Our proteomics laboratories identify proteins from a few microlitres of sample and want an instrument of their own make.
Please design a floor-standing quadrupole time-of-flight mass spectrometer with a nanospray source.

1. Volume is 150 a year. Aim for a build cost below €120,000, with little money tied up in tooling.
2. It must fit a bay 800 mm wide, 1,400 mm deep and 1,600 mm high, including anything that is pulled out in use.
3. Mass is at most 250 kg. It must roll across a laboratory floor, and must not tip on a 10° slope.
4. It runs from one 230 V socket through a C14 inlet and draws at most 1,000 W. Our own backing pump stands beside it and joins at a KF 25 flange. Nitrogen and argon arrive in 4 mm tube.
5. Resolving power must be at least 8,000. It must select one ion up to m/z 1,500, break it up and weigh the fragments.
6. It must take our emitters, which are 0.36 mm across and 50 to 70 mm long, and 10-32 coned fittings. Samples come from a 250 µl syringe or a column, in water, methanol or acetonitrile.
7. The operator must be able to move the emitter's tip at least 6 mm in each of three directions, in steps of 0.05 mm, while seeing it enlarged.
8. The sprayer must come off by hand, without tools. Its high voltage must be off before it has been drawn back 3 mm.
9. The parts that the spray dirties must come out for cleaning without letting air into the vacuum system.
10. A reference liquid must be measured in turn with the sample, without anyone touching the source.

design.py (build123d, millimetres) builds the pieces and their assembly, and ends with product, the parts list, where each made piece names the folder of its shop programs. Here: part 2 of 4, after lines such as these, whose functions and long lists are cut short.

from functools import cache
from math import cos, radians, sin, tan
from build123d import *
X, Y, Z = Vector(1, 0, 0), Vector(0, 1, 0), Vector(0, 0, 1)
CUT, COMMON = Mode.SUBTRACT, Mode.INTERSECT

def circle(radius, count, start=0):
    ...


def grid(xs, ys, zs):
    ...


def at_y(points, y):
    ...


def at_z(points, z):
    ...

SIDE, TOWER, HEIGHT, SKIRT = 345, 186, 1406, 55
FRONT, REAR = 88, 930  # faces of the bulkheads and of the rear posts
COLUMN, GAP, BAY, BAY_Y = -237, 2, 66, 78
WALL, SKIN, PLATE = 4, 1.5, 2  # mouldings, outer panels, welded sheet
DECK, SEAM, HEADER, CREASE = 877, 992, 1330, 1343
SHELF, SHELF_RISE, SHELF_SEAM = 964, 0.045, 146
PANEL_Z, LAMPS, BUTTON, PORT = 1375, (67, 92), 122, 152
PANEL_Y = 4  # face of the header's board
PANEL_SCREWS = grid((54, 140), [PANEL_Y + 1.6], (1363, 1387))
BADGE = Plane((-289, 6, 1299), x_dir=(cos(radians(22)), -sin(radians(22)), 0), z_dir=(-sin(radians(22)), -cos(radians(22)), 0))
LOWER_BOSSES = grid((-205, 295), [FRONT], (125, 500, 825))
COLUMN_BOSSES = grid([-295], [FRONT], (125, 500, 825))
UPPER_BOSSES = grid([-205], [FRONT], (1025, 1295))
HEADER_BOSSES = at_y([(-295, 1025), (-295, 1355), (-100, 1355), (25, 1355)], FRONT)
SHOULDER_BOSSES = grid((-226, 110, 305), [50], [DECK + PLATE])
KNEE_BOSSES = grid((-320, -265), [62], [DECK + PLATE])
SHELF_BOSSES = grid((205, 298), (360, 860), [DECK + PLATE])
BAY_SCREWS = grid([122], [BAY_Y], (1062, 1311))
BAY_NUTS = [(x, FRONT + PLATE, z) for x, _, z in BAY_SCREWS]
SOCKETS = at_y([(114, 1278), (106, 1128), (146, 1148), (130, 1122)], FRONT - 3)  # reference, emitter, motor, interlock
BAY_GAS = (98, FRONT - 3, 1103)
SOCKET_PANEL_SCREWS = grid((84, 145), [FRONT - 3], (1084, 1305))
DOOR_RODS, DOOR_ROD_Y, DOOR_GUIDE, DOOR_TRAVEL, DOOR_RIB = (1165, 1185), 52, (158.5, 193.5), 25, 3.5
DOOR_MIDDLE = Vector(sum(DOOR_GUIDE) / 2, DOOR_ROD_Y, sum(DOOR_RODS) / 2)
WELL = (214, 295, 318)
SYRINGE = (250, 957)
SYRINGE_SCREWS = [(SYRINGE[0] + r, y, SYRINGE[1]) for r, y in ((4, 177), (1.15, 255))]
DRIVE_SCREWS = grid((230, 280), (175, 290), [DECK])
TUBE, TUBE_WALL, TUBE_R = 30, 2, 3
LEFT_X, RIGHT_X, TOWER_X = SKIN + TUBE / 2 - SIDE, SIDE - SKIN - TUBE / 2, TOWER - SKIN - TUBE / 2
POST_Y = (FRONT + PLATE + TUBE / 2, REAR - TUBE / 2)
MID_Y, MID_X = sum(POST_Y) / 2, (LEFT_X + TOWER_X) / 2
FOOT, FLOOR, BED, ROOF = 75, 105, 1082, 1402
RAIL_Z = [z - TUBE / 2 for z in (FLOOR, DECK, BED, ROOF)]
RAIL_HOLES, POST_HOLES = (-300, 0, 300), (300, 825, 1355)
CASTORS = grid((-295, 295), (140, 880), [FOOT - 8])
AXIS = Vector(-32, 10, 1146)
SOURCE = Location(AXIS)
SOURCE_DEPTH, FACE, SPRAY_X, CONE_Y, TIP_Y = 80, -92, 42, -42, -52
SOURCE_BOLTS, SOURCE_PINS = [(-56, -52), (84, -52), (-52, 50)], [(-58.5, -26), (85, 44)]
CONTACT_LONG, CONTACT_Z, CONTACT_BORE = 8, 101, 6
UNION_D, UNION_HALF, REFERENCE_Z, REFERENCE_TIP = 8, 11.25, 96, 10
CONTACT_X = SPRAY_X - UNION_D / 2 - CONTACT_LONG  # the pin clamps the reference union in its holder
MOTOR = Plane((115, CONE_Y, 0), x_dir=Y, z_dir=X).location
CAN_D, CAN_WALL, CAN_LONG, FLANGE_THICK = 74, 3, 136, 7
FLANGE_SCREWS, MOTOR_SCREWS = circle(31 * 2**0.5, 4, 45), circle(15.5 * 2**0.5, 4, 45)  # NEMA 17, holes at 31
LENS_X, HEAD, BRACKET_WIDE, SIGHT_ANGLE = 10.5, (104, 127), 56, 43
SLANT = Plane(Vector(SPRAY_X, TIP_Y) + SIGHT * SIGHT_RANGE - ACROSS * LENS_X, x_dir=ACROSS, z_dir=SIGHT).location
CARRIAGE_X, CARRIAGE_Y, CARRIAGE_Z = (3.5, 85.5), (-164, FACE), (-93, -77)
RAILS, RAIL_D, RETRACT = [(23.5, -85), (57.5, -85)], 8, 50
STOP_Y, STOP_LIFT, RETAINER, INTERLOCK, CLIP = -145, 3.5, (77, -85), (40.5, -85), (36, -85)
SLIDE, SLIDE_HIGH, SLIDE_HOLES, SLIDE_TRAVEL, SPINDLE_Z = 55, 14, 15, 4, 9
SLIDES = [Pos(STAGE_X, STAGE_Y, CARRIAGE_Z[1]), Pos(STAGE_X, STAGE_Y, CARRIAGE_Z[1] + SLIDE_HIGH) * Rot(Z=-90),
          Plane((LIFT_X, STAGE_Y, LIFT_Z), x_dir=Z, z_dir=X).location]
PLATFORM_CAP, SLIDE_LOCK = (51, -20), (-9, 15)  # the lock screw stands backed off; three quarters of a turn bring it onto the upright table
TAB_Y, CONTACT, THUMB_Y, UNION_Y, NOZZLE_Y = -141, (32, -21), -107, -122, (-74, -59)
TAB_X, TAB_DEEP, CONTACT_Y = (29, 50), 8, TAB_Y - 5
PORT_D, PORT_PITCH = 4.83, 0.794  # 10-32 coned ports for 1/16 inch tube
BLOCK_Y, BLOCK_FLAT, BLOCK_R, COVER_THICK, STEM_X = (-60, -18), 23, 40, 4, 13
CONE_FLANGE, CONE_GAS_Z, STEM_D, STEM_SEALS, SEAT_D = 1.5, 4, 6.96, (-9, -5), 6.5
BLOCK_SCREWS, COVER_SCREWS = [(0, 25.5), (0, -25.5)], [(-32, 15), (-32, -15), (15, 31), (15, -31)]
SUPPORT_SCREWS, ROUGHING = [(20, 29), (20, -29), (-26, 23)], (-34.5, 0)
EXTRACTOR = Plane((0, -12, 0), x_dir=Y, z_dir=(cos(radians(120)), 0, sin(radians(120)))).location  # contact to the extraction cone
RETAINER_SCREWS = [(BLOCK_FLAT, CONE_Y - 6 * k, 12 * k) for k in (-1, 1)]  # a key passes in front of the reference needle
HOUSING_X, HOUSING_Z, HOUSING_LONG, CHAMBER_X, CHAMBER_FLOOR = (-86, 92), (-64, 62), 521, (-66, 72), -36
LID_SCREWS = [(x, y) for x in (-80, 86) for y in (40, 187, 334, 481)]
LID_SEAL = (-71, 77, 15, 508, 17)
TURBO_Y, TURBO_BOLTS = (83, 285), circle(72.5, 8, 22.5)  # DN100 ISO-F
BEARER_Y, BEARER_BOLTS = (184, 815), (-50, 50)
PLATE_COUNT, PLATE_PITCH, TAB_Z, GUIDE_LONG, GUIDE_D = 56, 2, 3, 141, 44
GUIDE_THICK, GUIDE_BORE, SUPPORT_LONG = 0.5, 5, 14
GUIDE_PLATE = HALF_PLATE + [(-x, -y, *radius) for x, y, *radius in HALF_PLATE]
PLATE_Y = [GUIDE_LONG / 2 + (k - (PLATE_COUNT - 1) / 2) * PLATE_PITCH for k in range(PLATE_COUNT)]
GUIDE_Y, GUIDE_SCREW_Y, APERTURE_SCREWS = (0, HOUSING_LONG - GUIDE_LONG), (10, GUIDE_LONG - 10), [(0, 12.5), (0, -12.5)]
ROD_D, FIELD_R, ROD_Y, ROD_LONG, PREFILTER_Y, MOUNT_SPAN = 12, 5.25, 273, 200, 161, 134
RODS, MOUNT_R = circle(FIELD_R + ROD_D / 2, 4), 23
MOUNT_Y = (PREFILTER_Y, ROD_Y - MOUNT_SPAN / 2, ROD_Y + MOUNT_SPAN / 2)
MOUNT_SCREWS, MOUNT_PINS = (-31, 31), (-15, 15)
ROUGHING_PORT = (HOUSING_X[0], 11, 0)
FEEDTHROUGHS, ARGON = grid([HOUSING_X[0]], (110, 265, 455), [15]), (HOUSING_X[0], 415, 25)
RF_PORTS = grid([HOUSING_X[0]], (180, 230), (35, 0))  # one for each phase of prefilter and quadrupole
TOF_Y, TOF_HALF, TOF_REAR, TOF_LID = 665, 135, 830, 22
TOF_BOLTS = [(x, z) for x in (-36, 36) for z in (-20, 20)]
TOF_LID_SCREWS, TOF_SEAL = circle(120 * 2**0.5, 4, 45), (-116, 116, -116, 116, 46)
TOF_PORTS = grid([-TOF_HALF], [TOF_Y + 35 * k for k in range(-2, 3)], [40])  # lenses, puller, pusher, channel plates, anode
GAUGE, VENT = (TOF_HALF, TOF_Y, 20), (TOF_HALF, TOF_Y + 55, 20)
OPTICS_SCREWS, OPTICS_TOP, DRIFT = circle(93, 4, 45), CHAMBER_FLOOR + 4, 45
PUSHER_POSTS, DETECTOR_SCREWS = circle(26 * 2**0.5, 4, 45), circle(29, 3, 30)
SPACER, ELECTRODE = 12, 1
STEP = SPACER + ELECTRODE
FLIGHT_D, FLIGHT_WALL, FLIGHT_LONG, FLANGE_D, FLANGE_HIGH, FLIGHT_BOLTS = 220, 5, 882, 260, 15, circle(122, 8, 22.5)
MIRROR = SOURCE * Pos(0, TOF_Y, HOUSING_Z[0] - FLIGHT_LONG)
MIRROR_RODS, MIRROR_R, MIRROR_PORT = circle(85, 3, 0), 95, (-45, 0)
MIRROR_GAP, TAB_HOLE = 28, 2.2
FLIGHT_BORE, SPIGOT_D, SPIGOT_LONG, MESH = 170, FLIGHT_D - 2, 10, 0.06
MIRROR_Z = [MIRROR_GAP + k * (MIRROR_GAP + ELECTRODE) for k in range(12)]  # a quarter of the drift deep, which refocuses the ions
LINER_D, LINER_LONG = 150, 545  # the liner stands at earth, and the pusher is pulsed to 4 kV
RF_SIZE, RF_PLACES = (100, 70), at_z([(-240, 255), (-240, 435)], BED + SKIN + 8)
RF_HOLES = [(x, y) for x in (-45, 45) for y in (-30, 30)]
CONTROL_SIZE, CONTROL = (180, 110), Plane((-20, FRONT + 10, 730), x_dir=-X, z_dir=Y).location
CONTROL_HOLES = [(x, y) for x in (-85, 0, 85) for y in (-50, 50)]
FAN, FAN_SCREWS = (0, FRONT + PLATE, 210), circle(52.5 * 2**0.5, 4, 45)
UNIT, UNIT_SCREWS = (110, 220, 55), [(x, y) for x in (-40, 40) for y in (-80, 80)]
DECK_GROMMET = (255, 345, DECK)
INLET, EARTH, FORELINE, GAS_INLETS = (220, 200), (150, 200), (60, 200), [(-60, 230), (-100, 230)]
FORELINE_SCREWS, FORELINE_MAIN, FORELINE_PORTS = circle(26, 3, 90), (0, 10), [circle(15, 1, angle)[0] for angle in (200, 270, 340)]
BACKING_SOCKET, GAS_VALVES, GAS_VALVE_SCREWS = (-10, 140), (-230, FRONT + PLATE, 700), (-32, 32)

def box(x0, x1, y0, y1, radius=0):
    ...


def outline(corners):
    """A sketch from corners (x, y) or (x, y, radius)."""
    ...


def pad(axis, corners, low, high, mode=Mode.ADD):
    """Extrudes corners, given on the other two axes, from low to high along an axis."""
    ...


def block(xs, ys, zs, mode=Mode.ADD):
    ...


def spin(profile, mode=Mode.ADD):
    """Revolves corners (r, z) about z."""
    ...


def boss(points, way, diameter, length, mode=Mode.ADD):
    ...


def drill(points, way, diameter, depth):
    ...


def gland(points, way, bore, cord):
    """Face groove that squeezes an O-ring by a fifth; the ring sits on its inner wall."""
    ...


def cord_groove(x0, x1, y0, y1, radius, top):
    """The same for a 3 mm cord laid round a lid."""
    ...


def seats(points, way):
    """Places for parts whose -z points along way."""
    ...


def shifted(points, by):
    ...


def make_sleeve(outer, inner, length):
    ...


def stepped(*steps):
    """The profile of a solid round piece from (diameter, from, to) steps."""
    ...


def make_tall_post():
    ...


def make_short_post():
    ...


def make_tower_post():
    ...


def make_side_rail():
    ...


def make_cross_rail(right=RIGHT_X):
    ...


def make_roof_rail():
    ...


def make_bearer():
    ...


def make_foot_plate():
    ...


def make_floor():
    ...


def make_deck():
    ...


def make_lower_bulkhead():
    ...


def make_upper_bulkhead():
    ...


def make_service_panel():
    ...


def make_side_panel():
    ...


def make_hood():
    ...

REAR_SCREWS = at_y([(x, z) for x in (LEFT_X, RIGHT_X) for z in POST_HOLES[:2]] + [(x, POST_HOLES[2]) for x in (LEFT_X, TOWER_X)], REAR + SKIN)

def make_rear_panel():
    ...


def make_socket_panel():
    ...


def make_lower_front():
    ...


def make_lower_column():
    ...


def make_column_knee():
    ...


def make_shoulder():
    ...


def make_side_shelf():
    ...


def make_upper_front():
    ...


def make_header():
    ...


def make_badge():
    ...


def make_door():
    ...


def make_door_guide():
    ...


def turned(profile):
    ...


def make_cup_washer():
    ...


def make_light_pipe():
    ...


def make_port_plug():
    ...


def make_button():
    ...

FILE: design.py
def make_block_support():
    front = BLOCK_Y[1]
    with BuildPart() as part:
        boss([(0, front, 0)], Y, 86, -front)
        drill([(0, front, 0)], Y, 12, -front)
        drill(at_y(BLOCK_SCREWS, front), Y, 5, 13.5)
        drill(at_y(SUPPORT_SCREWS, front), Y, 4.5, -front)
        drill(at_y(SUPPORT_SCREWS, front), Y, 7.5, 5)
        drill([(-13, front, 0)], Y, 7, -front / 2)
        drill(at_y([ROUGHING], 0), -Y, 7, -front / 2)
        drill([(-43, front / 2, 0)], X, 8.1, 34)
        with Locations(EXTRACTOR):
            drill([(0, 0, 43)], -Z, 3.2, 38)
        gland([(0, front, 0)], Y, 34, 2)
        gland([(0, 0, 0)], -Y, 47, 2)
        gland(at_y([ROUGHING], 0), -Y, 10, 1.5)
    return part.part


def make_blanking_plug():
    return turned(stepped((8, 0, 4)))


def make_sample_cone():
    return turned([(3, 0), (8, 0), (8, CONE_FLANGE), (4.5, CONE_FLANGE), (4.5, 6), (0.6, 12.75), (0.2, 12.75), (0.2, 11.85), (3, 7)])


def make_gas_cone():
    with BuildPart() as part:  # nitrogen enters at its side and leaves round the sample cone's tip
        spin([(5, 0), (8, 0), (8, CONE_FLANGE), (6.5, CONE_FLANGE), (6.5, 5), (1.6, 13.5), (1, 13.5), (1, 12.25), (5, 5.3)])
        drill([(0, 0, CONE_GAS_Z)], -Y, 1.65, 7)
    return part.part


def make_extraction_cone():
    tail = BLOCK_Y[1] - SUPPORT_LONG  # it lines both PEEK supports, up to the first guide plate
    return turned([(3, tail), (3.8, tail), (3.8, -10), (5.2, -10), (6, -9.2), (6, -2), (5, -2), (5, 0), (8, 0), (8, 2), (5.5, 2), (5.5, 8), (1.5, 15), (0.6, 15), (0.6, 13.9), (3, 9.75)])


def make_cone_retainer():
    with BuildPart() as part:
        pad("z", box(-10, 10, -18, 18, 4), 0, 1.5)
        drill([(0, 0, 0)], Z, 13.3, 1.5)
        block((0, 10), (-6.65, 6.65), (0, 1.5), CUT)  # a fork, which draws off toward the front
        drill([(y - CONE_Y, z, 0) for _, y, z in RETAINER_SCREWS], Z, 3.4, 1.5)
    return part.part


def make_valve_stem():
    with BuildPart() as part:  # z = 0 at the ion block's face
        spin(stepped((STEM_D, -26.5, -0.1), (4.96, -0.1, 10.5)))
        for z in STEM_SEALS:
            spin(box(2.3, 4, z - 1, z + 1), CUT)
        drill([(-4, 0, BLOCK_Y[0] - CONE_Y)], X, 3.2, 8)
        drill([(0, -3, 7.5)], Y, 2, 6)
    return part.part


def make_valve_seat(saddle=True):
    with BuildPart() as part:  # it floats in an O-ring, and the air presses its saddle on the shut stem
        spin(box(1.5, SEAT_D / 2 - 0.03, 2.2, BLOCK_FLAT - STEM_X - 2 * CONE_FLANGE - 0.05))
        spin(box(2.45, 4, 4.1, 5.5), CUT)
        if saddle:
            drill([(-4, 0, 0)], X, STEM_D, 8)
    return part.part


def make_valve_lever():
    with BuildPart() as part:
        Cylinder(5, 6)
        pad("z", box(-22, 0, -2.5, 2.5, 1), -3, 3)
        drill([(0, 0, -3)], Z, 5, 6)
        drill([(0, -5, 0)], Y, 2, 10)
    return part.part


# Ion optics

def make_guide_plate():
    with BuildPart() as part:
        pad("z", GUIDE_PLATE, -GUIDE_THICK / 2, GUIDE_THICK / 2)
        drill([(0, 0, -1)], Z, GUIDE_BORE, 2)
    return part.part


def make_guide_board():
    with BuildPart() as part:
        pad("z", box(6.5 - GUIDE_LONG / 2, GUIDE_LONG / 2 - 6.5, -12, 12), 0, 1.6)
        drill([(y - GUIDE_LONG / 2, 0, 0) for y in GUIDE_SCREW_Y], Z, 3.2, 1.6)
        drill([(y - GUIDE_LONG / 2, TAB_Z * (-1) ** k, 0) for k, y in enumerate(PLATE_Y)], Z, 1.7, 1.6)
    return part.part


def make_guide_support():
    with BuildPart() as part:
        boss([(0, 0, 0)], Y, GUIDE_D - 0.1, 6)
        block((-10, 10), (6, SUPPORT_LONG), (-10, 10))
        drill([(0, 0, 0)], Y, 8, SUPPORT_LONG)
        drill(at_y(APERTURE_SCREWS, 0), Y, 4, 6)
        for way in X, Z:
            drill([Y * GUIDE_SCREW_Y[0] - way * 10], way, 3, 20)
    return part.part


def make_cell_cover():
    with BuildPart() as part:
        pad("z", box(-9.9, 9.9, 6.5, GUIDE_LONG - 6.5), 0, 1)
        drill(grid([0], GUIDE_SCREW_Y, [0]), Z, 3.4, 1)
    return part.part


def make_aperture_plate():
    with BuildPart() as part:
        spin(box(1, 17, 0, ELECTRODE))
        drill(at_z(APERTURE_SCREWS, 0), Z, 4.3, ELECTRODE)
    return part.part


def make_end_aperture():
    with BuildPart() as part:  # its nose lines the guide's support, and brings the orifice up to the last plate
        spin([(1, -SUPPORT_LONG), (3.5, -SUPPORT_LONG), (3.5, 0), (17, 0), (17, ELECTRODE), (2.75, ELECTRODE), (2.75, 0.5 - SUPPORT_LONG), (1, 0.5 - SUPPORT_LONG)])
        drill(at_z(APERTURE_SCREWS, 0), Z, 4.3, ELECTRODE)
    return part.part


def make_spacer(length=SPACER):
    return make_sleeve(8, 4.2, length)


def make_mirror_spacer():
    return make_spacer(MIRROR_GAP)


def make_rod(length=ROD_LONG, holes=(-MOUNT_SPAN / 2, MOUNT_SPAN / 2)):
    with BuildPart() as part:
        spin(stepped((ROD_D, -length / 2, length / 2)))
        drill(grid([ROD_D / 2], [0], holes), -X, 3, 7)
    return part.part


def make_prefilter_rod():
    return make_rod(20, [0])


def make_rod_mount(seat=ROD_D):
    foot = CHAMBER_FLOOR + 7
    half = [(38, CHAMBER_FLOOR), (38, foot), (MOUNT_R, foot, 3.5), (MOUNT_R, MOUNT_R, 10)]
    with BuildPart() as part:
        pad("y", half + [(-x, *rest) for x, *rest in half[::-1]], -6, 6)
        drill([(0, -6, 0)], Y, 28, 12)
        drill(at_y(RODS, -6), Y, seat, 12)
        drill(grid(MOUNT_SCREWS, [0], [foot]), -Z, 4.5, 7)
        drill(grid(MOUNT_PINS, [0], [CHAMBER_FLOOR]), Z, 3.02, 7)
        drill([(0, 0, -MOUNT_R)], -Z, 6, 13)
        for x, z in circle(MOUNT_R, 4):
            drill([(x, 0, z)], (-x, 0, -z), 3.4, 7)
    return part.part


def turbo_seat(centre, way, through):
    drill([centre], way, 96, through)
    gland([centre], way, 110, 3)
    drill(shifted(at_z(TURBO_BOLTS, 0), Vector(centre)), way, 8, 17)


def make_analyser_housing():
    under, top = HOUSING_Z
    with BuildPart() as part:
        block(HOUSING_X, (0, HOUSING_LONG), HOUSING_Z)
        for ends in (20, GUIDE_LONG - 6), (GUIDE_LONG + 6, HOUSING_LONG - 18):
            pad("z", box(*CHAMBER_X, *ends, 12), CHAMBER_FLOOR, top, CUT)
        block((-30, 30), (GUIDE_Y[1] - 6, GUIDE_Y[1] + 6), (CHAMBER_FLOOR, 30))
        cord_groove(*LID_SEAL, top)
        drill(at_z(LID_SCREWS, top), -Z, 5, 12)
        drill(grid(MOUNT_SCREWS, MOUNT_Y, [CHAMBER_FLOOR]), -Z, 4, 12)
        drill(grid(MOUNT_PINS, MOUNT_Y, [CHAMBER_FLOOR]), -Z, 3, 6)
        for y in TURBO_Y:
            turbo_seat((0, y, under), Z, CHAMBER_FLOOR - under)
        drill(grid(BEARER_BOLTS, BEARER_Y[:1], [under]), Z, 8, 20)
        for y, way in (0, Y), (HOUSING_LONG, -Y):
            drill([(0, y, 0)], way, GUIDE_D, GUIDE_LONG)
            drill([(0, y, 0)], way, 36, GUIDE_LONG + 6)
        drill(at_y(TOF_BOLTS, HOUSING_LONG), -Y, 6.6, 18)
        drill(at_y(SOURCE_BOLTS, 0), Y, 5, 14)
        drill(at_y(SOURCE_PINS, 0), Y, 6, 13)
        drill(at_y(SUPPORT_SCREWS, 0), Y, 4, 11)
        drill(at_y([ROUGHING], 0), Y, 8.5, ROUGHING_PORT[1])
        drill([ROUGHING_PORT], X, 12, ROUGHING[0] + 5.5 - HOUSING_X[0])
        drill([ROUGHING_PORT], X, 16, 17)
        drill(FEEDTHROUGHS + RF_PORTS, X, 16, 20)
        drill([ARGON], X, 10, 20)
    return part.part


def make_analyser_lid():
    with BuildPart() as part:
        block(HOUSING_X, (0, HOUSING_LONG - 1), (0, 12))
        drill(at_z(LID_SCREWS, 0), Z, 5.5, 12)
    return part.part


def make_flight_housing():
    under, top = HOUSING_Z
    front = HOUSING_LONG - TOF_Y
    with BuildPart() as part:  # about the flight tube's axis
        block((-TOF_HALF, TOF_HALF), (front, TOF_REAR - TOF_Y), HOUSING_Z)
        pad("z", box(-110, 110, -110, 110, 40), CHAMBER_FLOOR, top, CUT)
        drill([(0, 0, under)], Z, FLIGHT_BORE, CHAMBER_FLOOR - under)
        cord_groove(*TOF_SEAL, top)
        drill(at_z(TOF_LID_SCREWS, top), -Z, 5, 17)
        drill(at_z(OPTICS_SCREWS, CHAMBER_FLOOR), -Z, 4, 11)
        gland([(0, 0, under)], Z, FLIGHT_D, 3)
        drill(at_z(FLIGHT_BOLTS, under), Z, 6, 14)
        drill(grid(BEARER_BOLTS, [BEARER_Y[1] - TOF_Y], [under]), Z, 8, 20)
        drill([(-6, front, 0)], Y, 50, 35)  # off the axis, so that its edge keeps the collision cell in
        gland([(0, front, 0)], Y, 100, 3)
        drill(at_y(TOF_BOLTS, front), Y, 6, 16)
        drill(shifted(TOF_PORTS, -TOF_Y * Y), X, 16, 28)
        drill(shifted([GAUGE], -TOF_Y * Y), -X, 16, 25)
        drill(shifted([VENT], -TOF_Y * Y), -X, 10, 25)
    return part.part


def make_flight_lid():
    with BuildPart() as part:
        block((-TOF_HALF, TOF_HALF), (-TOF_HALF, TOF_HALF), (0, TOF_LID))
        drill(at_z(TOF_LID_SCREWS, 0), Z, 5.5, TOF_LID)
        turbo_seat((0, 0, TOF_LID), -Z, TOF_LID)
    return part.part


def make_flight_tube():
    length = FLIGHT_LONG - 14
    with BuildPart() as part:
        spin(stepped((SPIGOT_D, 0, SPIGOT_LONG), (FLIGHT_D, SPIGOT_LONG, length - SPIGOT_LONG), (SPIGOT_D, length - SPIGOT_LONG, length)))
        drill([(0, 0, 0)], Z, FLIGHT_D - 2 * FLIGHT_WALL, length)
    return part.part


def make_flight_flange(stock=0):
    with BuildPart() as part:
        spin(box(FLIGHT_D / 2 - FLIGHT_WALL, FLANGE_D / 2, -stock, FLANGE_HIGH))
        drill([(0, 0, FLANGE_HIGH)], -Z, SPIGOT_D + 0.2, FLANGE_HIGH - 7)
        drill(at_z(FLIGHT_BOLTS, -stock), Z, 6.6, FLANGE_HIGH + stock)
    return part.part


def make_end_cap():
    with BuildPart() as part:
        boss([(0, 0, 0)], -Z, FLANGE_D, FLANGE_HIGH)
        gland([(0, 0, 0)], -Z, FLIGHT_D, 3)
        drill(at_z(FLIGHT_BOLTS, 0), -Z, 6, FLANGE_HIGH)
        drill(at_z(MIRROR_RODS, 0), -Z, 4, 11)
        drill(at_z([MIRROR_PORT], 0), -Z, 16, FLANGE_HIGH)
    return part.part


def make_mirror_plate():
    with BuildPart() as part:
        boss([(0, 0, 0)], Z, 2 * MIRROR_R, ELECTRODE)
        block((-MIRROR_R - 3.2, 1 - MIRROR_R), (-0.8, 0.8), (0, ELECTRODE))
        drill(at_z(MIRROR_RODS, 0), Z, 4.3, ELECTRODE)
    return part.part


def make_mirror_ring():
    with BuildPart() as part:
        add(make_mirror_plate())
        drill([(0, 0, 0)], Z, LINER_D - 10, ELECTRODE)
    return part.part


def make_mirror_grid():
    with BuildPart() as part:
        add(make_mirror_plate())
        drill([(0, 0, 0)], Z, LINER_D - 14, ELECTRODE)  # mesh is stretched over it
    return part.part


def make_divider_board():
    with BuildPart() as part:
        pad("z", box(6, MIRROR_Z[-1] + 6, -12, 12), 0, 1.6)
        drill([(z + ELECTRODE / 2, 0, 0) for z in MIRROR_Z], Z, TAB_HOLE, 1.6)
    return part.part


def make_liner():
    return make_sleeve(LINER_D, LINER_D - 2 * ELECTRODE, LINER_LONG)


def make_liner_steady():
    with BuildPart() as part:  # three lobes centre the liner's top in the flight housing; gas passes between them
        spin(box(LINER_D / 2 + 0.1, FLIGHT_BORE / 2 - 0.15, 0, 2))
        drill(at_z(circle(179, 3), 0), Z, 200, 2)
    return part.part


def make_pusher_plate():
    with BuildPart() as part:
        pad("z", box(-32, 32, -32, 32, 4), 0, ELECTRODE)
        drill(at_z(PUSHER_POSTS, 0), Z, 4.3, ELECTRODE)
    return part.part


def make_pusher_grid():
    with BuildPart() as part:
        add(make_pusher_plate())
        drill([(0, 0, 0)], Z, 46, ELECTRODE)  # mesh is stretched over it
    return part.part


def make_optics_plate():
    with BuildPart() as part:
        boss([(0, 0, 0)], Z, 204, 4)
        drill(at_z(OPTICS_SCREWS, 0), Z, 4.5, 4)
        drill(grid([0], (-DRIFT, DRIFT), [0]), Z, 46, 4)
        drill(shifted(PUSHER_POSTS, -DRIFT * Y), Z, 4, 4)
        drill(shifted(DETECTOR_SCREWS, DRIFT * Y), Z, 3, 4)
        drill(grid((-60, 60), [0], [0]), Z, 44, 4)
    return part.part


def make_foreline():
    with BuildPart() as part:  # KF 25 flange
        spin([(0, -18), (12, -18), (12, 17.5), (13.1, 17.5), (13.1, 20), (20, 20), (20, 17), (14, 15.4), (14, 0), (32, 0), (32, -30), (0, -30)])
        drill(at_z(FORELINE_SCREWS, 0), -Z, 4, 11)
        drill(at_z(FORELINE_PORTS, -30), Z, 10, 18)
        drill(at_z([FORELINE_MAIN], -30), Z, 16, 18)
    return part.part


# Circuit boards

def circuit_board(size, holes):
    with BuildPart() as part:
        pad("z", box(-size[0] / 2, size[0] / 2, -size[1] / 2, size[1] / 2), 0, 1.6)
        drill(at_z(holes, 0), Z, 3.2, 1.6)
    return part.part


def make_control_board():
    return circuit_board(CONTROL_SIZE, CONTROL_HOLES)


def make_rf_board():
    return circuit_board(RF_SIZE, RF_HOLES)


PANEL_SIZE, PANEL_X = (110, 36), 102
PANEL_HOLES = [(x - PANEL_X, z - PANEL_Z) for x, _, z in PANEL_SCREWS]


def make_panel_board():
    return circuit_board(PANEL_SIZE, PANEL_HOLES)


# Bought parts

def hexagon(size, low, high):
    pad("z", circle(size / 3**0.5, 6), low, high)


def keyed(profile, key, top):
    with BuildPart() as part:
        spin(profile)
        pad("z", circle(key / 3**0.5, 6), top - 0.6 * key, top, CUT)
    return part.part


@cache
def cap_screw(d, length):
    head, key = {3: (5.5, 2.5), 4: (7, 3), 5: (8.5, 4), 6: (10, 5), 8: (13, 6)}[d]
    return keyed(stepped((d, -length, 0), (head, 0, d)), key, d)


@cache
def button_screw(d, length):
    return keyed([(0, -length), (d / 2, -length), (d / 2, 0), (0.95 * d, 0), (0.95 * d, 0.1 * d), (0.5 * d, 0.55 * d), (0, 0.55 * d)], 0.63 * d, 0.55 * d)


@cache
def flat_screw(length):
    return keyed([(0, -length), (1.5, -length), (1.5, -1.86), (3.36, 0), (0, 0)], 2, 0)


def grooved_pin(d, length):
    """ISO 8741: the ridges on one half grip in a reamed hole."""
    return round_part((1.01 * d + 0.02, 0, length / 2), (d, length / 2, length))


@cache
def set_screw(d, length):
    return keyed(stepped((d, -length, 0)), d / 2, 0)


@cache
def tapping_screw(d, length):
    return turned([(0, -length), (0.1 * d, -length), (d / 2, 0.8 * d - length), (d / 2, 0), (0.95 * d, 0), (0.95 * d, 0.48 * d), (0.62 * d, 0.83 * d), (0, 0.83 * d)])


@cache
def round_part(*steps):
    return turned(stepped(*steps))


@cache
def hex_part(size, low, high, bore, *steps):
    with BuildPart() as part:
        hexagon(size, low, high)
        for d, start, end in steps:
            boss([(0, 0, start)], Z, d, end - start)
        if bore:
            drill([(0, 0, -50)], Z, bore, 100)
    return part.part


@cache
def o_ring(bore, cord):
    with BuildPart() as part:
        Torus((bore + cord) / 2, cord / 2)
    return part.part


def cord_seal(*sizes):
    with BuildPart() as part:
        path = outline(box(*sizes)).wire()
        with BuildSketch(Plane(path @ 0, z_dir=path % 0)):
            Circle(1.5)
        sweep(path=path)
    return part.part


def make_castor():
    with BuildPart() as part:
        spin(stepped((44, 8 - FOOT, 20 - FOOT), (20, 20 - FOOT, -30), (56, -30, 0), (12, 0, 14)))
        for x in -17, 13:
            block((x, x + 4), (12, 51), (-49, -28))
        boss([(-13, 45, -43)], X, 8, 26)
    return part.part


def make_castor_wheel():
    return make_sleeve(40, 8.1, 24)


def make_turbopump():
    with BuildPart() as part:
        spin([(0, 5), (48, 5), (48, 0), (82.5, 0), (82.5, 12), (56, 12), (56, 100), (50, 100), (50, 150), (0, 150)])
        drill(at_z(TURBO_BOLTS, 0), Z, 9, 12)
        boss([(0, 0, 125)], -X, 14, 68)
        block((0, 62), (-19, 19), (105, 145))
        block((-20, 20), (-75, 0), (105, 145))  # cooling fan
        drill([(0, -75, 125)], Y, 37, 20)
        boss([(0, -75, 125)], Y, 18, 20)
    return part.part


def make_feedthrough(inside=13, outside=14, top=16):
    return hex_part(22, 0, 8, 0, (16, -20, 0), (inside, -27, -20), (outside, 8, top))


def make_solenoid_valve():
    with BuildPart() as part:
        add(make_gas_union((16, 10, 24)))
        boss([(4, 0, 17)], X, 13, 22)
    return part.part


def make_gas_valves():
    with BuildPart() as part:
        block((-40, 40), (-15, 15), (0, 3))
        block((-24, 24), (-15, 15), (0, 22))
        boss(grid((-12, 12), [0], [22]), Z, 20, 28)
        drill(grid(GAS_VALVE_SCREWS, [0], [0]), Z, 4.5, 3)
    return part.part


def make_gas_union(*body):
    return hex_part(14, 0, 10, 2.5, (10, -20, 0), (8, -26, -20), *body)


def make_roughing_elbow():
    with BuildPart() as part:
        add(hex_part(22, 0, 8, 0, (16, -12, 0), (20, 8, 32)))
        boss([(0, 0, 21)], X, 18, 30)
        drill([(0, 0, -12)], Z, 12, 40)
        drill([(30, 0, 21)], -X, 11, 30)
    return part.part


def make_unit(size=UNIT, screws=UNIT_SCREWS):
    with BuildPart() as part:
        pad("z", box(-size[0] / 2, size[0] / 2, -size[1] / 2, size[1] / 2, 2), 0, size[2])
        drill(at_z(screws, 0), Z, 4, 9)
    return part.part


def make_fan():
    with BuildPart() as part:
        pad("z", box(-60, 60, -60, 60, 6), 0, 25)
        spin(box(22, 57, 0, 25), CUT)
        with PolarLocations(0, 5), Locations((0, 0, 12.5)):
            Box(116, 3, 20)
        drill(at_z(FAN_SCREWS, 0), Z, 4.5, 25)
    return part.part


def make_inlet():
    with BuildPart() as part:
        pad("z", box(-28, 28, -25, 25, 4), 0, 3)
        block((-23.5, 23.5), (-13.5, 13.5), (-30, 0))
        block((-21, 3), (-8, 8), (-14, 3), CUT)
        block((8, 20), (-10, 10), (3, 6))
        drill(grid([0], (-20, 20), [0]), Z, 3.4, 3)
    return part.part


def make_motor():
    with BuildPart() as part:
        pad("z", box(-21, 21, -21, 21, 6), 0, 40)
        boss([(0, 0, 0)], -Z, 22, 2)
        drill([(0, 0, -2)], Z, 5.1, 12)
        drill(at_z(MOTOR_SCREWS, 0), Z, 3, 6)
    return part.part


def make_motor_shaft():
    with BuildPart() as part:
        boss([(0, 0, 10)], -Z, 5, 34)
        block((2, 3), (-3, 3), (-24, -9), CUT)
    return part.part


def make_slide_base():
    with BuildPart() as part:
        block((-SLIDE / 2, SLIDE / 2 + 10.5), (-SLIDE / 2, SLIDE / 2), (0, 7))
        block((SLIDE / 2 + 4.5, SLIDE / 2 + 10.5), (-SLIDE / 2, SLIDE / 2), (0, SLIDE_HIGH - 0.5))
        block((-24, 8), (-3.3, 3.3), (0, 7), CUT)
        block((8 - SLIDE_TRAVEL, 20 + SLIDE_TRAVEL), (-9, 9), (0.7, 7), CUT)
        drill(grid([0], (-SLIDE_HOLES, SLIDE_HOLES), [7]), -Z, 3.4, 7)
        drill(grid([0], (-SLIDE_HOLES, SLIDE_HOLES), [7]), -Z, 6, 4)
        drill([(SLIDE / 2 + 4.5, 0, SPINDLE_Z)], X, 6, 6)
        drill([(SLIDE / 2 - 3.5, 0, SPINDLE_Z)], X, 4.4, 8)
        drill(grid([SLIDE / 2 + 10.5], (-21, 21), [10]), -X, 5, 1.5)
        drill(grid((-14, 14), [SLIDE / 2], [3.5]), -Y, 3, 3)
        drill(at_z([SLIDE_LOCK], 0), Z, 4.5, 7)
    return part.part


def make_slide_table():
    with BuildPart() as part:
        block((-SLIDE / 2, SLIDE / 2), (-SLIDE / 2, SLIDE / 2), (7.03, SLIDE_HIGH))
        block((8, 20), (-8.97, 8.97), (1, 8))
        drill(grid((-SLIDE_HOLES, SLIDE_HOLES), [0], [SLIDE_HIGH]), -Z, 3, 6.5)
        drill(grid([0], (-SLIDE_HOLES, SLIDE_HOLES), [SLIDE_HIGH]), -Z, 6.2, 7)
    return part.part


def make_micrometer_sleeve():
    return turned([(2, 4.5), (3, 4.5), (3, 10.5), (5, 10.5), (5, 31), (2, 31)])


def make_micrometer_thimble():
    return turned([(0, 0), (2, 0), (2, 36), (5.05, 36), (5.05, 20), (5.4, 20), (6, 24), (6, 38), (6.5, 38), (6.5, 46), (3.5, 46), (3.5, 45), (0, 45)])


def make_lens():
    with BuildPart() as part:
        spin(stepped((41, 2, 28), (36, 28, 54), (41, 54, 73), (38, 73, 90), (31, 90, HEAD[0]), (25.4, HEAD[0], HEAD[0] + 4)))  # C-mount
        boss([(0, 0, 63)], X - 2 * Y, 6, 21.4)  # zoom lock
        for z in 57, 69, 80:
            spin(box(20 if z < 73 else 18.5, 21, z, z + 1), CUT)
    return part.part


def make_focus_ring():
    with BuildPart() as part:
        spin(box(18.05, 21, 28.1, 53.9))
        with PolarLocations(21, 36), Locations((0, 0, 41)):
            Box(1.2, 1.4, 22, mode=CUT)
    return part.part


def make_camera():
    with BuildPart() as part:
        spin(stepped((32, HEAD[0], HEAD[1])))
        pad("z", box(-17.5, 17.5, -17.5, 17.5, 2), HEAD[1], HEAD[1] + 17)
        drill([(0, 0, HEAD[0])], Z, 25.4, 6)  # C-mount
        boss([(-7, 0, HEAD[1] + 17)], Z, 7, 8)  # video socket, for the user's monitor
        drill([(10, 0, HEAD[1] + 17)], -Z, 5.5, 9)
    return part.part


def make_jack():
    with BuildPart() as part:
        spin(stepped((6.5, -13, -8), (8, -8, 0), (10, 0, 2)))
        drill([(0, 0, 2)], -Z, 5.5, 9)
    return part.part


def make_socket():
    with BuildPart() as part:
        spin(stepped((12, -14, 0), (16, 0, 2)))
        drill([(0, 0, 2)], -Z, 8, 10)
    return part.part


def make_angled_plug():
    with BuildPart() as part:
        spin(stepped((8, -7, 2), (13, 2, 26)))
        boss([(0, 0, 20)], X, 9, 14)
    return part.part


def make_cable_clip():
    with BuildPart() as part:
        block((-4, 6), (-4, 4), (0, 1.5))
        boss([(8, -4, 4.5)], Y, 8.5, 8)
        drill([(8, -4, 4.5)], Y, 5, 8)
        drill([(0, 0, 0)], Z, 3.4, 2)
    return part.part


def make_union():
    half = [(0.125, 0.25), (0.825, 0.25), (0.825, 2.75), (2.1, 6.25), (PORT_D / 2, 6.25), (PORT_D / 2, UNION_HALF), (UNION_D / 2, UNION_HALF)]
    return turned(half + [(r, -z) for r, z in half[::-1]])


def make_fitting(bore):
    return turned([(bore / 2, -11), (0.8, -11), (0.8, -8), (1, -8), (2, -5.25), (2, -4.5), (PORT_D / 2, -4.5), (PORT_D / 2, 3), (3.5, 3), (3.5, 10), (bore / 2, 10)])


def make_compression_screw(bore):
    with BuildPart() as part:
        spin([(0, -8), (1, -8), (2, -5.25), (2, -3.5), (PORT_D / 2, -3.5), (PORT_D / 2, 1), (0, 1)])
        hexagon(6.35, 1, 5)
        drill([(0, 0, -8)], Z, bore, 13)
    return part.part


def make_gas_screw():
    return turned([(0.8, -8), (1, -8), (2, -5.25), (2, -3.5), (PORT_D / 2, -3.5), (PORT_D / 2, 1), (5, 1), (5, 5), (0.8, 5)])


def make_hot_sign():
    with BuildPart() as part:
        pad("z", circle(25 / 3**0.5, 3, 90), 0, 0.5)
    return part.part


def make_syringe_drive():
    with BuildPart() as part:
        pad("z", box(WELL[0] + 3, WELL[1] - 3, SHELF_SEAM + 3, WELL[2] - 3, 4), DECK + PLATE, 975)
        block((225, 284), (SHELF_SEAM, 298), (940, 975), CUT)
        block((238, 262), (165, 190), (940, SYRINGE[1] + 6))
        drill(at_y([SYRINGE], 160), Y, 8, 40)
        block((246, 254), (165, 190), (SYRINGE[1], 975), CUT)
        drill([SYRINGE_SCREWS[0]], X, 4, 8)
        boss(at_y([(232, 948)], 190), Y, 6, 110)
        block((225, 238), (180, 190), (940, 954))
        drill(shifted(DRIVE_SCREWS, PLATE * Z), Z, 4, 9)
    return part.part


def make_syringe_pusher():
    with BuildPart() as part:
        block((226, 261), (250, 270), (941, 966))
        block((244, 261), (260, 270), (966, 980))
        drill(at_y([(232, 948)], 250), Y, 6.1, 20)
        block((248.85, 251.15), (250, 259), (SYRINGE[1] - 1.15, 966), CUT)
        drill([SYRINGE_SCREWS[1]], X, 4, 10)
    return part.part


def make_operate_switch():
    with BuildPart() as part:
        block((-6, 6), (-6, 6), (0, 7))
        drill([(0, 0, 7)], -Z, 4.1, 4)
    return part.part


def make_interlock_switch():
    with BuildPart() as part:
        block((-5, 5), (-4, 4), (0, 16))
        boss([(0, 0, 0)], -Z, 6, 10.5)
        drill([(0, 0, -10.5)], Z, 2.6, 8)
    return part.part


def make_detector():
    with BuildPart() as part:
        spin([(20, 0), (33, 0), (33, 4), (23, 4), (23, 30), (0, 30), (0, 6), (20, 6)])
        drill(at_z(DETECTOR_SCREWS, 0), Z, 3.4, 4)
    return part.part


def make_gas_reducer():
    with BuildPart() as part:
        add(hex_part(11, -3, 3, 0, (8, -6, 6)))
        hexagon(8, -13, -6)
        hexagon(12, 6, 15)
        drill([(0, 0, -13)], Z, 1.3, 28)
    return part.part


def facing(point, way=-Y, x_dir=X):
    return Plane(point, x_dir=x_dir, z_dir=way).location


def placed(base, points, way, piece):
    return [base * seat * piece for seat in seats(points, way)]


def at(base, points, piece):
    return [base * Pos(point) * piece for point in points]


def copies(places, piece):
    return [place * piece for place in places]


HERE = Location()
TOF = SOURCE * Pos(0, TOF_Y)
GUIDES = [SOURCE * Pos(0, y) for y in GUIDE_Y]
GUIDE_BOARDS = [guide * Rot(Y=turn) * facing((10, GUIDE_LONG / 2, 0), X, Y) for guide in GUIDES for turn in (0, 180)]
TURBOS = [*[SOURCE * facing((0, y, HOUSING_Z[0]), -Z) for y in TURBO_Y], TOF * Pos(0, 0, HOUSING_Z[1] + TOF_LID)]
MICROMETERS = [slide * facing((SLIDE / 2, 0, SPINDLE_Z), X, Y) for slide in SLIDES]
STOP = SOURCE * facing((CARRIAGE_X[0], STOP_Y, RAILS[0][1]), -X, Y)
STEM = SOURCE * facing((STEM_X, BLOCK_Y[0], 0))
CONE = SOURCE * facing((BLOCK_FLAT, CONE_Y, 0), X, Y)
CAP = SOURCE * MOTOR * Pos(0, 0, FLANGE_THICK + CAN_LONG)
BAFFLE = SOURCE * MOTOR * Pos(0, 0, -77.5)
CAMERA = SOURCE * SLANT * Pos(LENS_X, 0)
SPRAYER = SOURCE * Pos(SPRAY_X, 0)
UNIONS = [SPRAYER * facing((0, UNION_Y, 0)), SPRAYER * Pos(0, CONE_Y, REFERENCE_Z)]
UNION_PORTS = [place * facing(way * UNION_HALF, way) for place in UNIONS for way in (Z, -Z)]
CONTACTS = [SOURCE * facing((CONTACT_X, CONE_Y, CONTACT_Z), -X, Y), SOURCE * facing(at_y([CONTACT], CONTACT_Y)[0])]
SEAT, CONE_TUBE = CONE * Pos(0, 0, STEM_X - BLOCK_FLAT), CONE * facing((0, -5, CONE_GAS_Z - CONE_FLANGE))
PANEL = facing((PANEL_X, PANEL_Y + 1.6, PANEL_Z))
OPERATE = facing((BUTTON, PANEL_Y, PANEL_Z))
SWITCH = SOURCE * facing((INTERLOCK[0], -SOURCE_DEPTH, INTERLOCK[1]), Y)
OUTLET = facing((FORELINE[0], REAR, FORELINE[1]), Y, -X)
MAINS = facing((INLET[0], REAR + 3, INLET[1]), Y)
ELBOW = SOURCE * facing(ROUGHING_PORT, -X, -Z)
LEAK, VENTING, NOZZLE_GAS = SOURCE * facing(ARGON, -X, Z), SOURCE * facing(VENT, X, -Z), facing(BAY_GAS)
PORTS = [SOURCE * facing(point, -X, Y) for point in FEEDTHROUGHS + TOF_PORTS[:1]]
COAXIAL = [SOURCE * facing(point, -X, Y) for point in RF_PORTS + TOF_PORTS[1:4]] + [MIRROR * facing((*MIRROR_PORT, -FLANGE_HIGH), -Z)]
SIGNAL, BACKING = SOURCE * facing(TOF_PORTS[4], -X, Y), facing(at_y([BACKING_SOCKET], REAR + 3)[0], Y)
ARGON_IN, NITROGEN_IN = (facing(point, Y) for point in at_y(GAS_INLETS, REAR + 3))
EARTHING = facing((EARTH[0], REAR, EARTH[1]))
PLUGS = [facing(point, x_dir=way) for point, way in zip(SOCKETS, (Z - 0.4 * X, -Z, -Z, -Z))]
REDUCER = facing((73, -75, 990), X, Y)
LENS_Y = [HOUSING_LONG + k * STEP for k in range(4)]

PUSHER_Z = [OPTICS_TOP + k * STEP for k in range(3)]
ROD_SCREWS = [(x, y, z) for y in MOUNT_Y for x, z in circle(MOUNT_R, 4)]
COVER_BOSSES = LOWER_BOSSES + COLUMN_BOSSES + UPPER_BOSSES + HEADER_BOSSES
DECK_BOSSES = SHOULDER_BOSSES + KNEE_BOSSES + SHELF_BOSSES

if __name__ == "__main__":
    rail_start = POST_Y[0] + TUBE / 2
    across = lambda y, z: facing((LEFT_X + TUBE / 2, y, z), X, Y)
    side_rails = [(LEFT_X, z) for z in RAIL_Z] + [(RIGHT_X, z) for z in RAIL_Z[:2]] + [(TOWER_X, z) for z in RAIL_Z[2:]]
    rail_holes = [MID_Y + y for y in RAIL_HOLES]
    assembly = Compound(children=[
        *at(HERE, grid([LEFT_X], POST_Y, [FOOT]), make_tall_post()),  # Tall post
        *at(HERE, grid([RIGHT_X], POST_Y, [FOOT]), make_short_post()),  # Short post
        *at(HERE, grid([TOWER_X], POST_Y, [DECK + PLATE]), make_tower_post()),  # Tower post
        *copies([facing((x, rail_start, z), Y, X * x) for x, z in side_rails], make_side_rail()),  # Side rail
        *copies([across(y, z) for z in RAIL_Z[:2] for y in POST_Y], make_cross_rail()),  # Cross rail
        *copies([across(y, RAIL_Z[3]) for y in POST_Y], make_roof_rail()),  # Roof rail
        *copies([across(AXIS.Y + y, RAIL_Z[2]) for y in BEARER_Y], make_bearer()),  # Bearer
        *at(HERE, CASTORS, make_foot_plate()),  # Foot plate
        HERE * make_floor(),  # Floor-1
        HERE * make_deck(),  # Deck-1
        HERE * make_lower_bulkhead(),  # Lower bulkhead-1
        HERE * make_upper_bulkhead(),  # Upper bulkhead-1
        HERE * make_service_panel(),  # Service panel-1
        *copies([Pos(p) * Rot(Z=180 * (p[1] > MID_Y)) for p in CASTORS], make_castor()),  # Castor
        *copies([Pos(p) * Rot(Z=180 * (p[1] > MID_Y)) * facing((-12, 45, -43), X, Y) for p in CASTORS], make_castor_wheel()),  # Castor wheel
        *at(HERE, shifted(CASTORS, 8 * Z), hex_part(18, 0, 6, 12)),  # Castor nut
        *copies([Pos(SIDE, MID_Y), Pos(-SIDE, MID_Y) * Rot(Z=180)], make_side_panel()),  # Side panel
        HERE * make_hood(),  # Hood-1
        HERE * make_rear_panel(),  # Rear panel-1
        *placed(HERE, grid([-SIDE], rail_holes, RAIL_Z), X, tapping_screw(4.2, 9.5)),  # Left screw
        *placed(HERE, grid([SIDE], rail_holes, RAIL_Z[:2]) + grid([TOWER], rail_holes, RAIL_Z[2:]), -X, tapping_screw(4.2, 9.5)),  # Right screw
        *placed(HERE, REAR_SCREWS, -Y, tapping_screw(4.2, 9.5)),  # Rear screw
        HERE * make_lower_front(),  # Lower front-1
        HERE * make_lower_column(),  # Lower column-1
        HERE * make_shoulder(),  # Shoulder-1
        HERE * make_column_knee(),  # Column knee-1
        HERE * make_side_shelf(),  # Side shelf-1
        HERE * make_upper_front(),  # Upper front-1
        HERE * make_header(),  # Header-1
        *placed(HERE, shifted(COVER_BOSSES, PLATE * Y), -Y, tapping_screw(4.2, 16)),  # Cover screw
        *placed(HERE, shifted(DECK_BOSSES, -PLATE * Z), Z, tapping_screw(4.2, 16)),  # Deck screw
        *placed(HERE, BAY_SCREWS, Y, make_cup_washer()),  # Cup washer
        *placed(HERE, shifted(BAY_SCREWS, -1.5 * Y), Y, cap_screw(5, 20)),  # Bay screw
        *placed(HERE, BAY_NUTS, -Y, turned([(2.5, -0.9), (3.2, -0.9), (3.2, 0), (4.35, 0), (4.35, 2), (2.5, 2)])),  # Bay nut
        BADGE.offset(-1).location * make_badge(),  # Badge-1
        HERE * make_door(),  # Door-1
        Pos(DOOR_MIDDLE) * make_door_guide(),  # Door guide-1
        *placed(HERE, grid(DOOR_GUIDE[:1], [DOOR_ROD_Y], DOOR_RODS), -X, make_sleeve(12, 6.04, 35)),  # Door bushing
        *placed(HERE, grid([DOOR_GUIDE[0] - DOOR_TRAVEL - 2.5], [DOOR_ROD_Y], DOOR_RODS), -X, round_part((6, 0, 65))),  # Door rod
        *placed(HERE, grid([DOOR_MIDDLE.X], [BAY_Y + WALL], DOOR_RODS), -Y, tapping_screw(4.2, 16)),  # Guide screw
        *placed(HERE, grid(LAMPS, [-6], [PANEL_Z]), Y, make_light_pipe()),  # Light pipe
        facing((PORT, -6, PANEL_Z)) * make_port_plug(),  # Port plug-1
        facing((BUTTON, -10, PANEL_Z)) * make_button(),  # Button-1
        OPERATE * make_operate_switch(),  # Operate switch-1
        OPERATE * round_part((4, 4, 17)),  # Operate plunger-1
        PANEL * make_panel_board(),  # Panel board-1
        *placed(HERE, PANEL_SCREWS, -Y, tapping_screw(2.9, 9.5)),  # Panel screw
        HERE * make_socket_panel(),  # Socket panel-1
        *placed(HERE, SOCKET_PANEL_SCREWS, Y, tapping_screw(2.9, 9.5)),  # Socket panel screw
        *copies([*PLUGS, BACKING], make_socket()),  # Socket
        *copies([*PLUGS, BACKING], hex_part(14, -6, -3, 12)),  # Socket nut
        *copies(PLUGS, make_angled_plug()),  # Plug
        HERE * make_syringe_drive(),  # Syringe drive-1
        HERE * make_syringe_pusher(),  # Syringe pusher-1
        *placed(HERE, DRIVE_SCREWS, Z, cap_screw(4, 8)),  # Drive screw
        Pos(DECK_GROMMET) * turned([(8, -2), (13.5, -2), (13.5, 0), (12, 0), (12, 2), (15, 2), (15, 4), (8, 4)]),  # Deck grommet-1
        facing((SYRINGE[0], 125, SYRINGE[1]), Y) * make_sleeve(8, 2.3, 85),  # Syringe-1
        facing((SYRINGE[0], 165, SYRINGE[1]), Y) * round_part((2.28, 0, 94)),  # Syringe plunger-1
        *copies([facing(p, X, Y) for p in SYRINGE_SCREWS], round_part((4, 0, 12), (10, 12, 17))),  # Syringe screw
        facing((SYRINGE[0], 125, SYRINGE[1])) * hex_part(16, 0, 9, 0.8, (8, 9, 17)),  # Needle port-1

        SOURCE * make_analyser_housing(),  # Analyser housing-1
        SOURCE * Pos(0, 0, HOUSING_Z[1]) * make_analyser_lid(),  # Analyser lid-1
        SOURCE * Pos(0, 0, HOUSING_Z[1] - 1.2) * cord_seal(*LID_SEAL),  # Analyser seal-1
        *placed(SOURCE, at_z(LID_SCREWS, HOUSING_Z[1] + 12), -Z, cap_screw(5, 20)),  # Lid screw
        *placed(SOURCE, grid(BEARER_BOLTS, BEARER_Y, [HOUSING_Z[0] - TUBE_WALL]), Z, cap_screw(8, 16)),  # Bearer bolt
        *copies(TURBOS, make_turbopump()),  # Turbopump
        *copies([place * Pos(0, 0, -1.2) for place in TURBOS], o_ring(110, 3)),  # Pump seal
        *[bolt for place in TURBOS for bolt in placed(place, at_z(TURBO_BOLTS, 12), -Z, cap_screw(8, 25))],  # Pump bolt
        *copies([guide * end for guide in GUIDES for end in (HERE, Pos(0, GUIDE_LONG) * Rot(Z=180))], make_guide_support()),  # Guide support
        *copies(GUIDE_BOARDS, make_guide_board()),  # Guide board
        *copies([guide * facing((0, y, 0), -Y * (-1) ** k) for guide in GUIDES for k, y in enumerate(PLATE_Y)], make_guide_plate()),  # Guide plate
        *copies([board * Pos(y - GUIDE_LONG / 2, 0, 1.6) for board in GUIDE_BOARDS for y in GUIDE_SCREW_Y], cap_screw(3, 6)),  # Guide board screw
        *copies([GUIDES[1] * Rot(Y=turn) * Pos(0, 0, 10) for turn in (0, 180)], make_cell_cover()),  # Cell cover
        *copies([GUIDES[1] * Rot(Y=turn) * Pos(0, GUIDE_SCREW_Y[k], 11) for turn, k in ((0, 1), (180, 0), (180, 1))], cap_screw(3, 6)),  # Cell screw
        GUIDES[1] * Pos(0, GUIDE_SCREW_Y[0], 11) * hex_part(5, 0, 3, 1.2, (3, -5, 0), (2.5, 3, 8)),  # Cell barb-1
        *copies([SOURCE * facing((0, y, 0), way) for y, way in ((GUIDE_LONG, Y), (GUIDE_Y[1], -Y), (LENS_Y[0], Y))], make_end_aperture()),  # End aperture
        *copies([SOURCE * facing((0, y, 0), Y) for y in LENS_Y[1:]], make_aperture_plate()),  # Aperture plate
        *placed(SOURCE, at_y(APERTURE_SCREWS, GUIDE_LONG + ELECTRODE), -Y, cap_screw(4, 6)),  # Aperture screw
        *placed(SOURCE, at_y(APERTURE_SCREWS, GUIDE_Y[1] - ELECTRODE), Y, cap_screw(4, 6)),  # Aperture screw
        *placed(SOURCE, [p for y in LENS_Y[:-1] for p in at_y(APERTURE_SCREWS, y + ELECTRODE)], -Y, make_spacer()),  # Spacer
        *at(TOF, [(x, y - DRIFT, z) for z in PUSHER_Z for x, y in PUSHER_POSTS], make_spacer()),  # Spacer
        *at(MIRROR, [p for z in MIRROR_Z for p in at_z(MIRROR_RODS, z - MIRROR_GAP)], make_mirror_spacer()),  # Mirror spacer
        *placed(SOURCE, at_y(APERTURE_SCREWS, LENS_Y[-1] + ELECTRODE), -Y, cap_screw(4, 45)),  # Stack screw
        *at(TOF, [(x, y - DRIFT, PUSHER_Z[-1] + STEP) for x, y in PUSHER_POSTS], cap_screw(4, 45)),  # Stack screw
        *at(SOURCE, grid([0], MOUNT_Y, [0]), make_rod_mount()),  # Rod mount
        *copies([SOURCE * facing((x, ROD_Y, z), Y, (x, 0, z)) for x, z in RODS], make_rod()),  # Quadrupole rod
        *copies([SOURCE * facing((x, PREFILTER_Y, z), Y, (x, 0, z)) for x, z in RODS], make_prefilter_rod()),  # Prefilter rod
        *copies([SOURCE * facing((x, y, z), (x, 0, z), Y) for x, y, z in ROD_SCREWS], cap_screw(3, 10)),  # Rod screw
        *at(SOURCE, grid(MOUNT_SCREWS, MOUNT_Y, [CHAMBER_FLOOR + 7]), cap_screw(4, 16)),  # Mount screw
        *at(SOURCE, grid(MOUNT_PINS, MOUNT_Y, [CHAMBER_FLOOR - 5]), grooved_pin(3, 10)),  # Mount pin
        *copies(PORTS, make_feedthrough()),  # Feedthrough
        *copies(COAXIAL, make_feedthrough(8, 12, 20)),  # Coaxial feedthrough
        *copies(COAXIAL, turned([(0, 20), (6, 20), (6, 11), (8, 11), (8, 32), (4, 35), (3.5, 42), (0, 42)])),  # Coaxial plug
        SIGNAL * make_feedthrough(6.35, 6.35),  # Signal feedthrough-1
        SIGNAL * turned([(0, 16), (3.175, 16), (3.175, 11), *stepped((9, 11, 19), (16, 19, 52), (6.35, 52, 60))[1:]]),  # Preamplifier-1
        LEAK * make_solenoid_valve(),  # Argon leak-1
        VENTING * make_solenoid_valve(),  # Vent valve-1
        facing(GAS_VALVES, Y) * make_gas_valves(),  # Gas valves-1
        *at(facing(GAS_VALVES, Y), grid(GAS_VALVE_SCREWS, [0], [3]), tapping_screw(4.2, 9.5)),  # Gas valve screw
        *copies([NOZZLE_GAS, ARGON_IN], make_gas_union()),  # Gas union
        NITROGEN_IN * make_gas_union((30, 10, 42), (22, 42, 55)),  # Gas regulator-1
        *copies([NOZZLE_GAS, ARGON_IN, NITROGEN_IN], hex_part(14, -8, -3, 10)),  # Union nut
        ELBOW * make_roughing_elbow(),  # Roughing elbow-1
        *placed(OUTLET, at_z([FORELINE_MAIN], -30), Z, hex_part(22, 0, 8, 12, (16, -12, 0), (18, 8, 22))),  # Roughing fitting
        *placed(OUTLET, at_z(FORELINE_PORTS, -30), Z, hex_part(13, 0, 14, 6, (10, -10, 0))),  # Hose fitting
        OUTLET * make_foreline(),  # Foreline-1
        *at(OUTLET, at_z(FORELINE_SCREWS, 3), button_screw(4, 10)),  # Foreline screw

        TOF * make_flight_housing(),  # Flight housing-1
        TOF * Pos(0, 0, HOUSING_Z[1]) * make_flight_lid(),  # Flight lid-1
        TOF * Pos(0, 0, HOUSING_Z[1] - 1.2) * cord_seal(*TOF_SEAL),  # Flight seal-1
        *at(TOF, at_z(TOF_LID_SCREWS, HOUSING_Z[1] + TOF_LID), cap_screw(5, 35)),  # Flight lid screw
        SOURCE * facing((0, HOUSING_LONG + 1.2, 0)) * o_ring(100, 3),  # Joint seal-1
        *placed(SOURCE, at_y(TOF_BOLTS, HOUSING_LONG - 18), Y, cap_screw(6, 30)),  # Joint bolt
        *placed(SOURCE, [GAUGE], -X, hex_part(22, 0, 8, 0, (16, -20, 0), (40, 8, 60))),  # Gauge
        TOF * Pos(0, 0, CHAMBER_FLOOR) * make_optics_plate(),  # Optics plate-1
        *at(TOF, at_z(OPTICS_SCREWS, OPTICS_TOP), cap_screw(4, 12)),  # Optics screw
        *at(TOF, [(0, -DRIFT, z + SPACER) for z in PUSHER_Z[:2]], make_pusher_grid()),  # Pusher grid
        *at(TOF, [(0, -DRIFT, z + STEP) for z in PUSHER_Z[:2]], round_part((54, 0, MESH))),  # Pusher mesh
        TOF * Pos(0, -DRIFT, PUSHER_Z[2] + SPACER) * make_pusher_plate(),  # Pusher plate-1
        TOF * Pos(0, DRIFT, OPTICS_TOP) * make_detector(),  # Detector-1
        *at(TOF, [(x, y + DRIFT, OPTICS_TOP + 4) for x, y in DETECTOR_SCREWS], cap_screw(3, 8)),  # Detector screw
        MIRROR * Pos(0, 0, 7) * make_flight_tube(),  # Flight tube-1
        *copies([MIRROR, TOF * facing((0, 0, HOUSING_Z[0]), -Z)], make_flight_flange()),  # Flight flange
        *copies([MIRROR * Pos(0, 0, -1.2), TOF * Pos(0, 0, HOUSING_Z[0] + 1.2)], o_ring(FLIGHT_D, 3)),  # Tube seal
        *placed(MIRROR, at_z(FLIGHT_BOLTS, FLANGE_HIGH), -Z, cap_screw(6, 25)),  # Flange bolt
        *placed(TOF, at_z(FLIGHT_BOLTS, HOUSING_Z[0] - FLANGE_HIGH), Z, cap_screw(6, 25)),  # Flange bolt
        MIRROR * make_end_cap(),  # End cap-1
        *at(MIRROR, at_z(MIRROR_RODS, 357), round_part((4, -365, 0))),  # Mirror rod
        MIRROR * Pos(0, 0, MIRROR_Z[0]) * make_mirror_plate(),  # Mirror plate-1
        *at(MIRROR, grid([0], [0], MIRROR_Z[1:-1]), make_mirror_ring()),  # Mirror ring
        MIRROR * Pos(0, 0, MIRROR_Z[-1]) * make_mirror_grid(),  # Mirror grid-1
        MIRROR * Pos(0, 0, MIRROR_Z[-1] + ELECTRODE) * make_liner(),  # Liner-1
        MIRROR * Pos(0, 0, MIRROR_Z[-1] - MESH) * round_part((LINER_D - 6, 0, MESH)),  # Mirror mesh-1
        TOF * Pos(0, 0, HOUSING_Z[0] + 6) * make_liner_steady(),  # Liner steady-1
        *at(MIRROR, at_z(MIRROR_RODS, MIRROR_Z[-1] + ELECTRODE), hex_part(7, 0, 3.2, 4)),  # Mirror nut
        MIRROR * facing((-MIRROR_R - 0.1, 0, 0), -X, Z) * make_divider_board(),  # Divider board-1

        SOURCE * make_block_support(),  # Block support-1
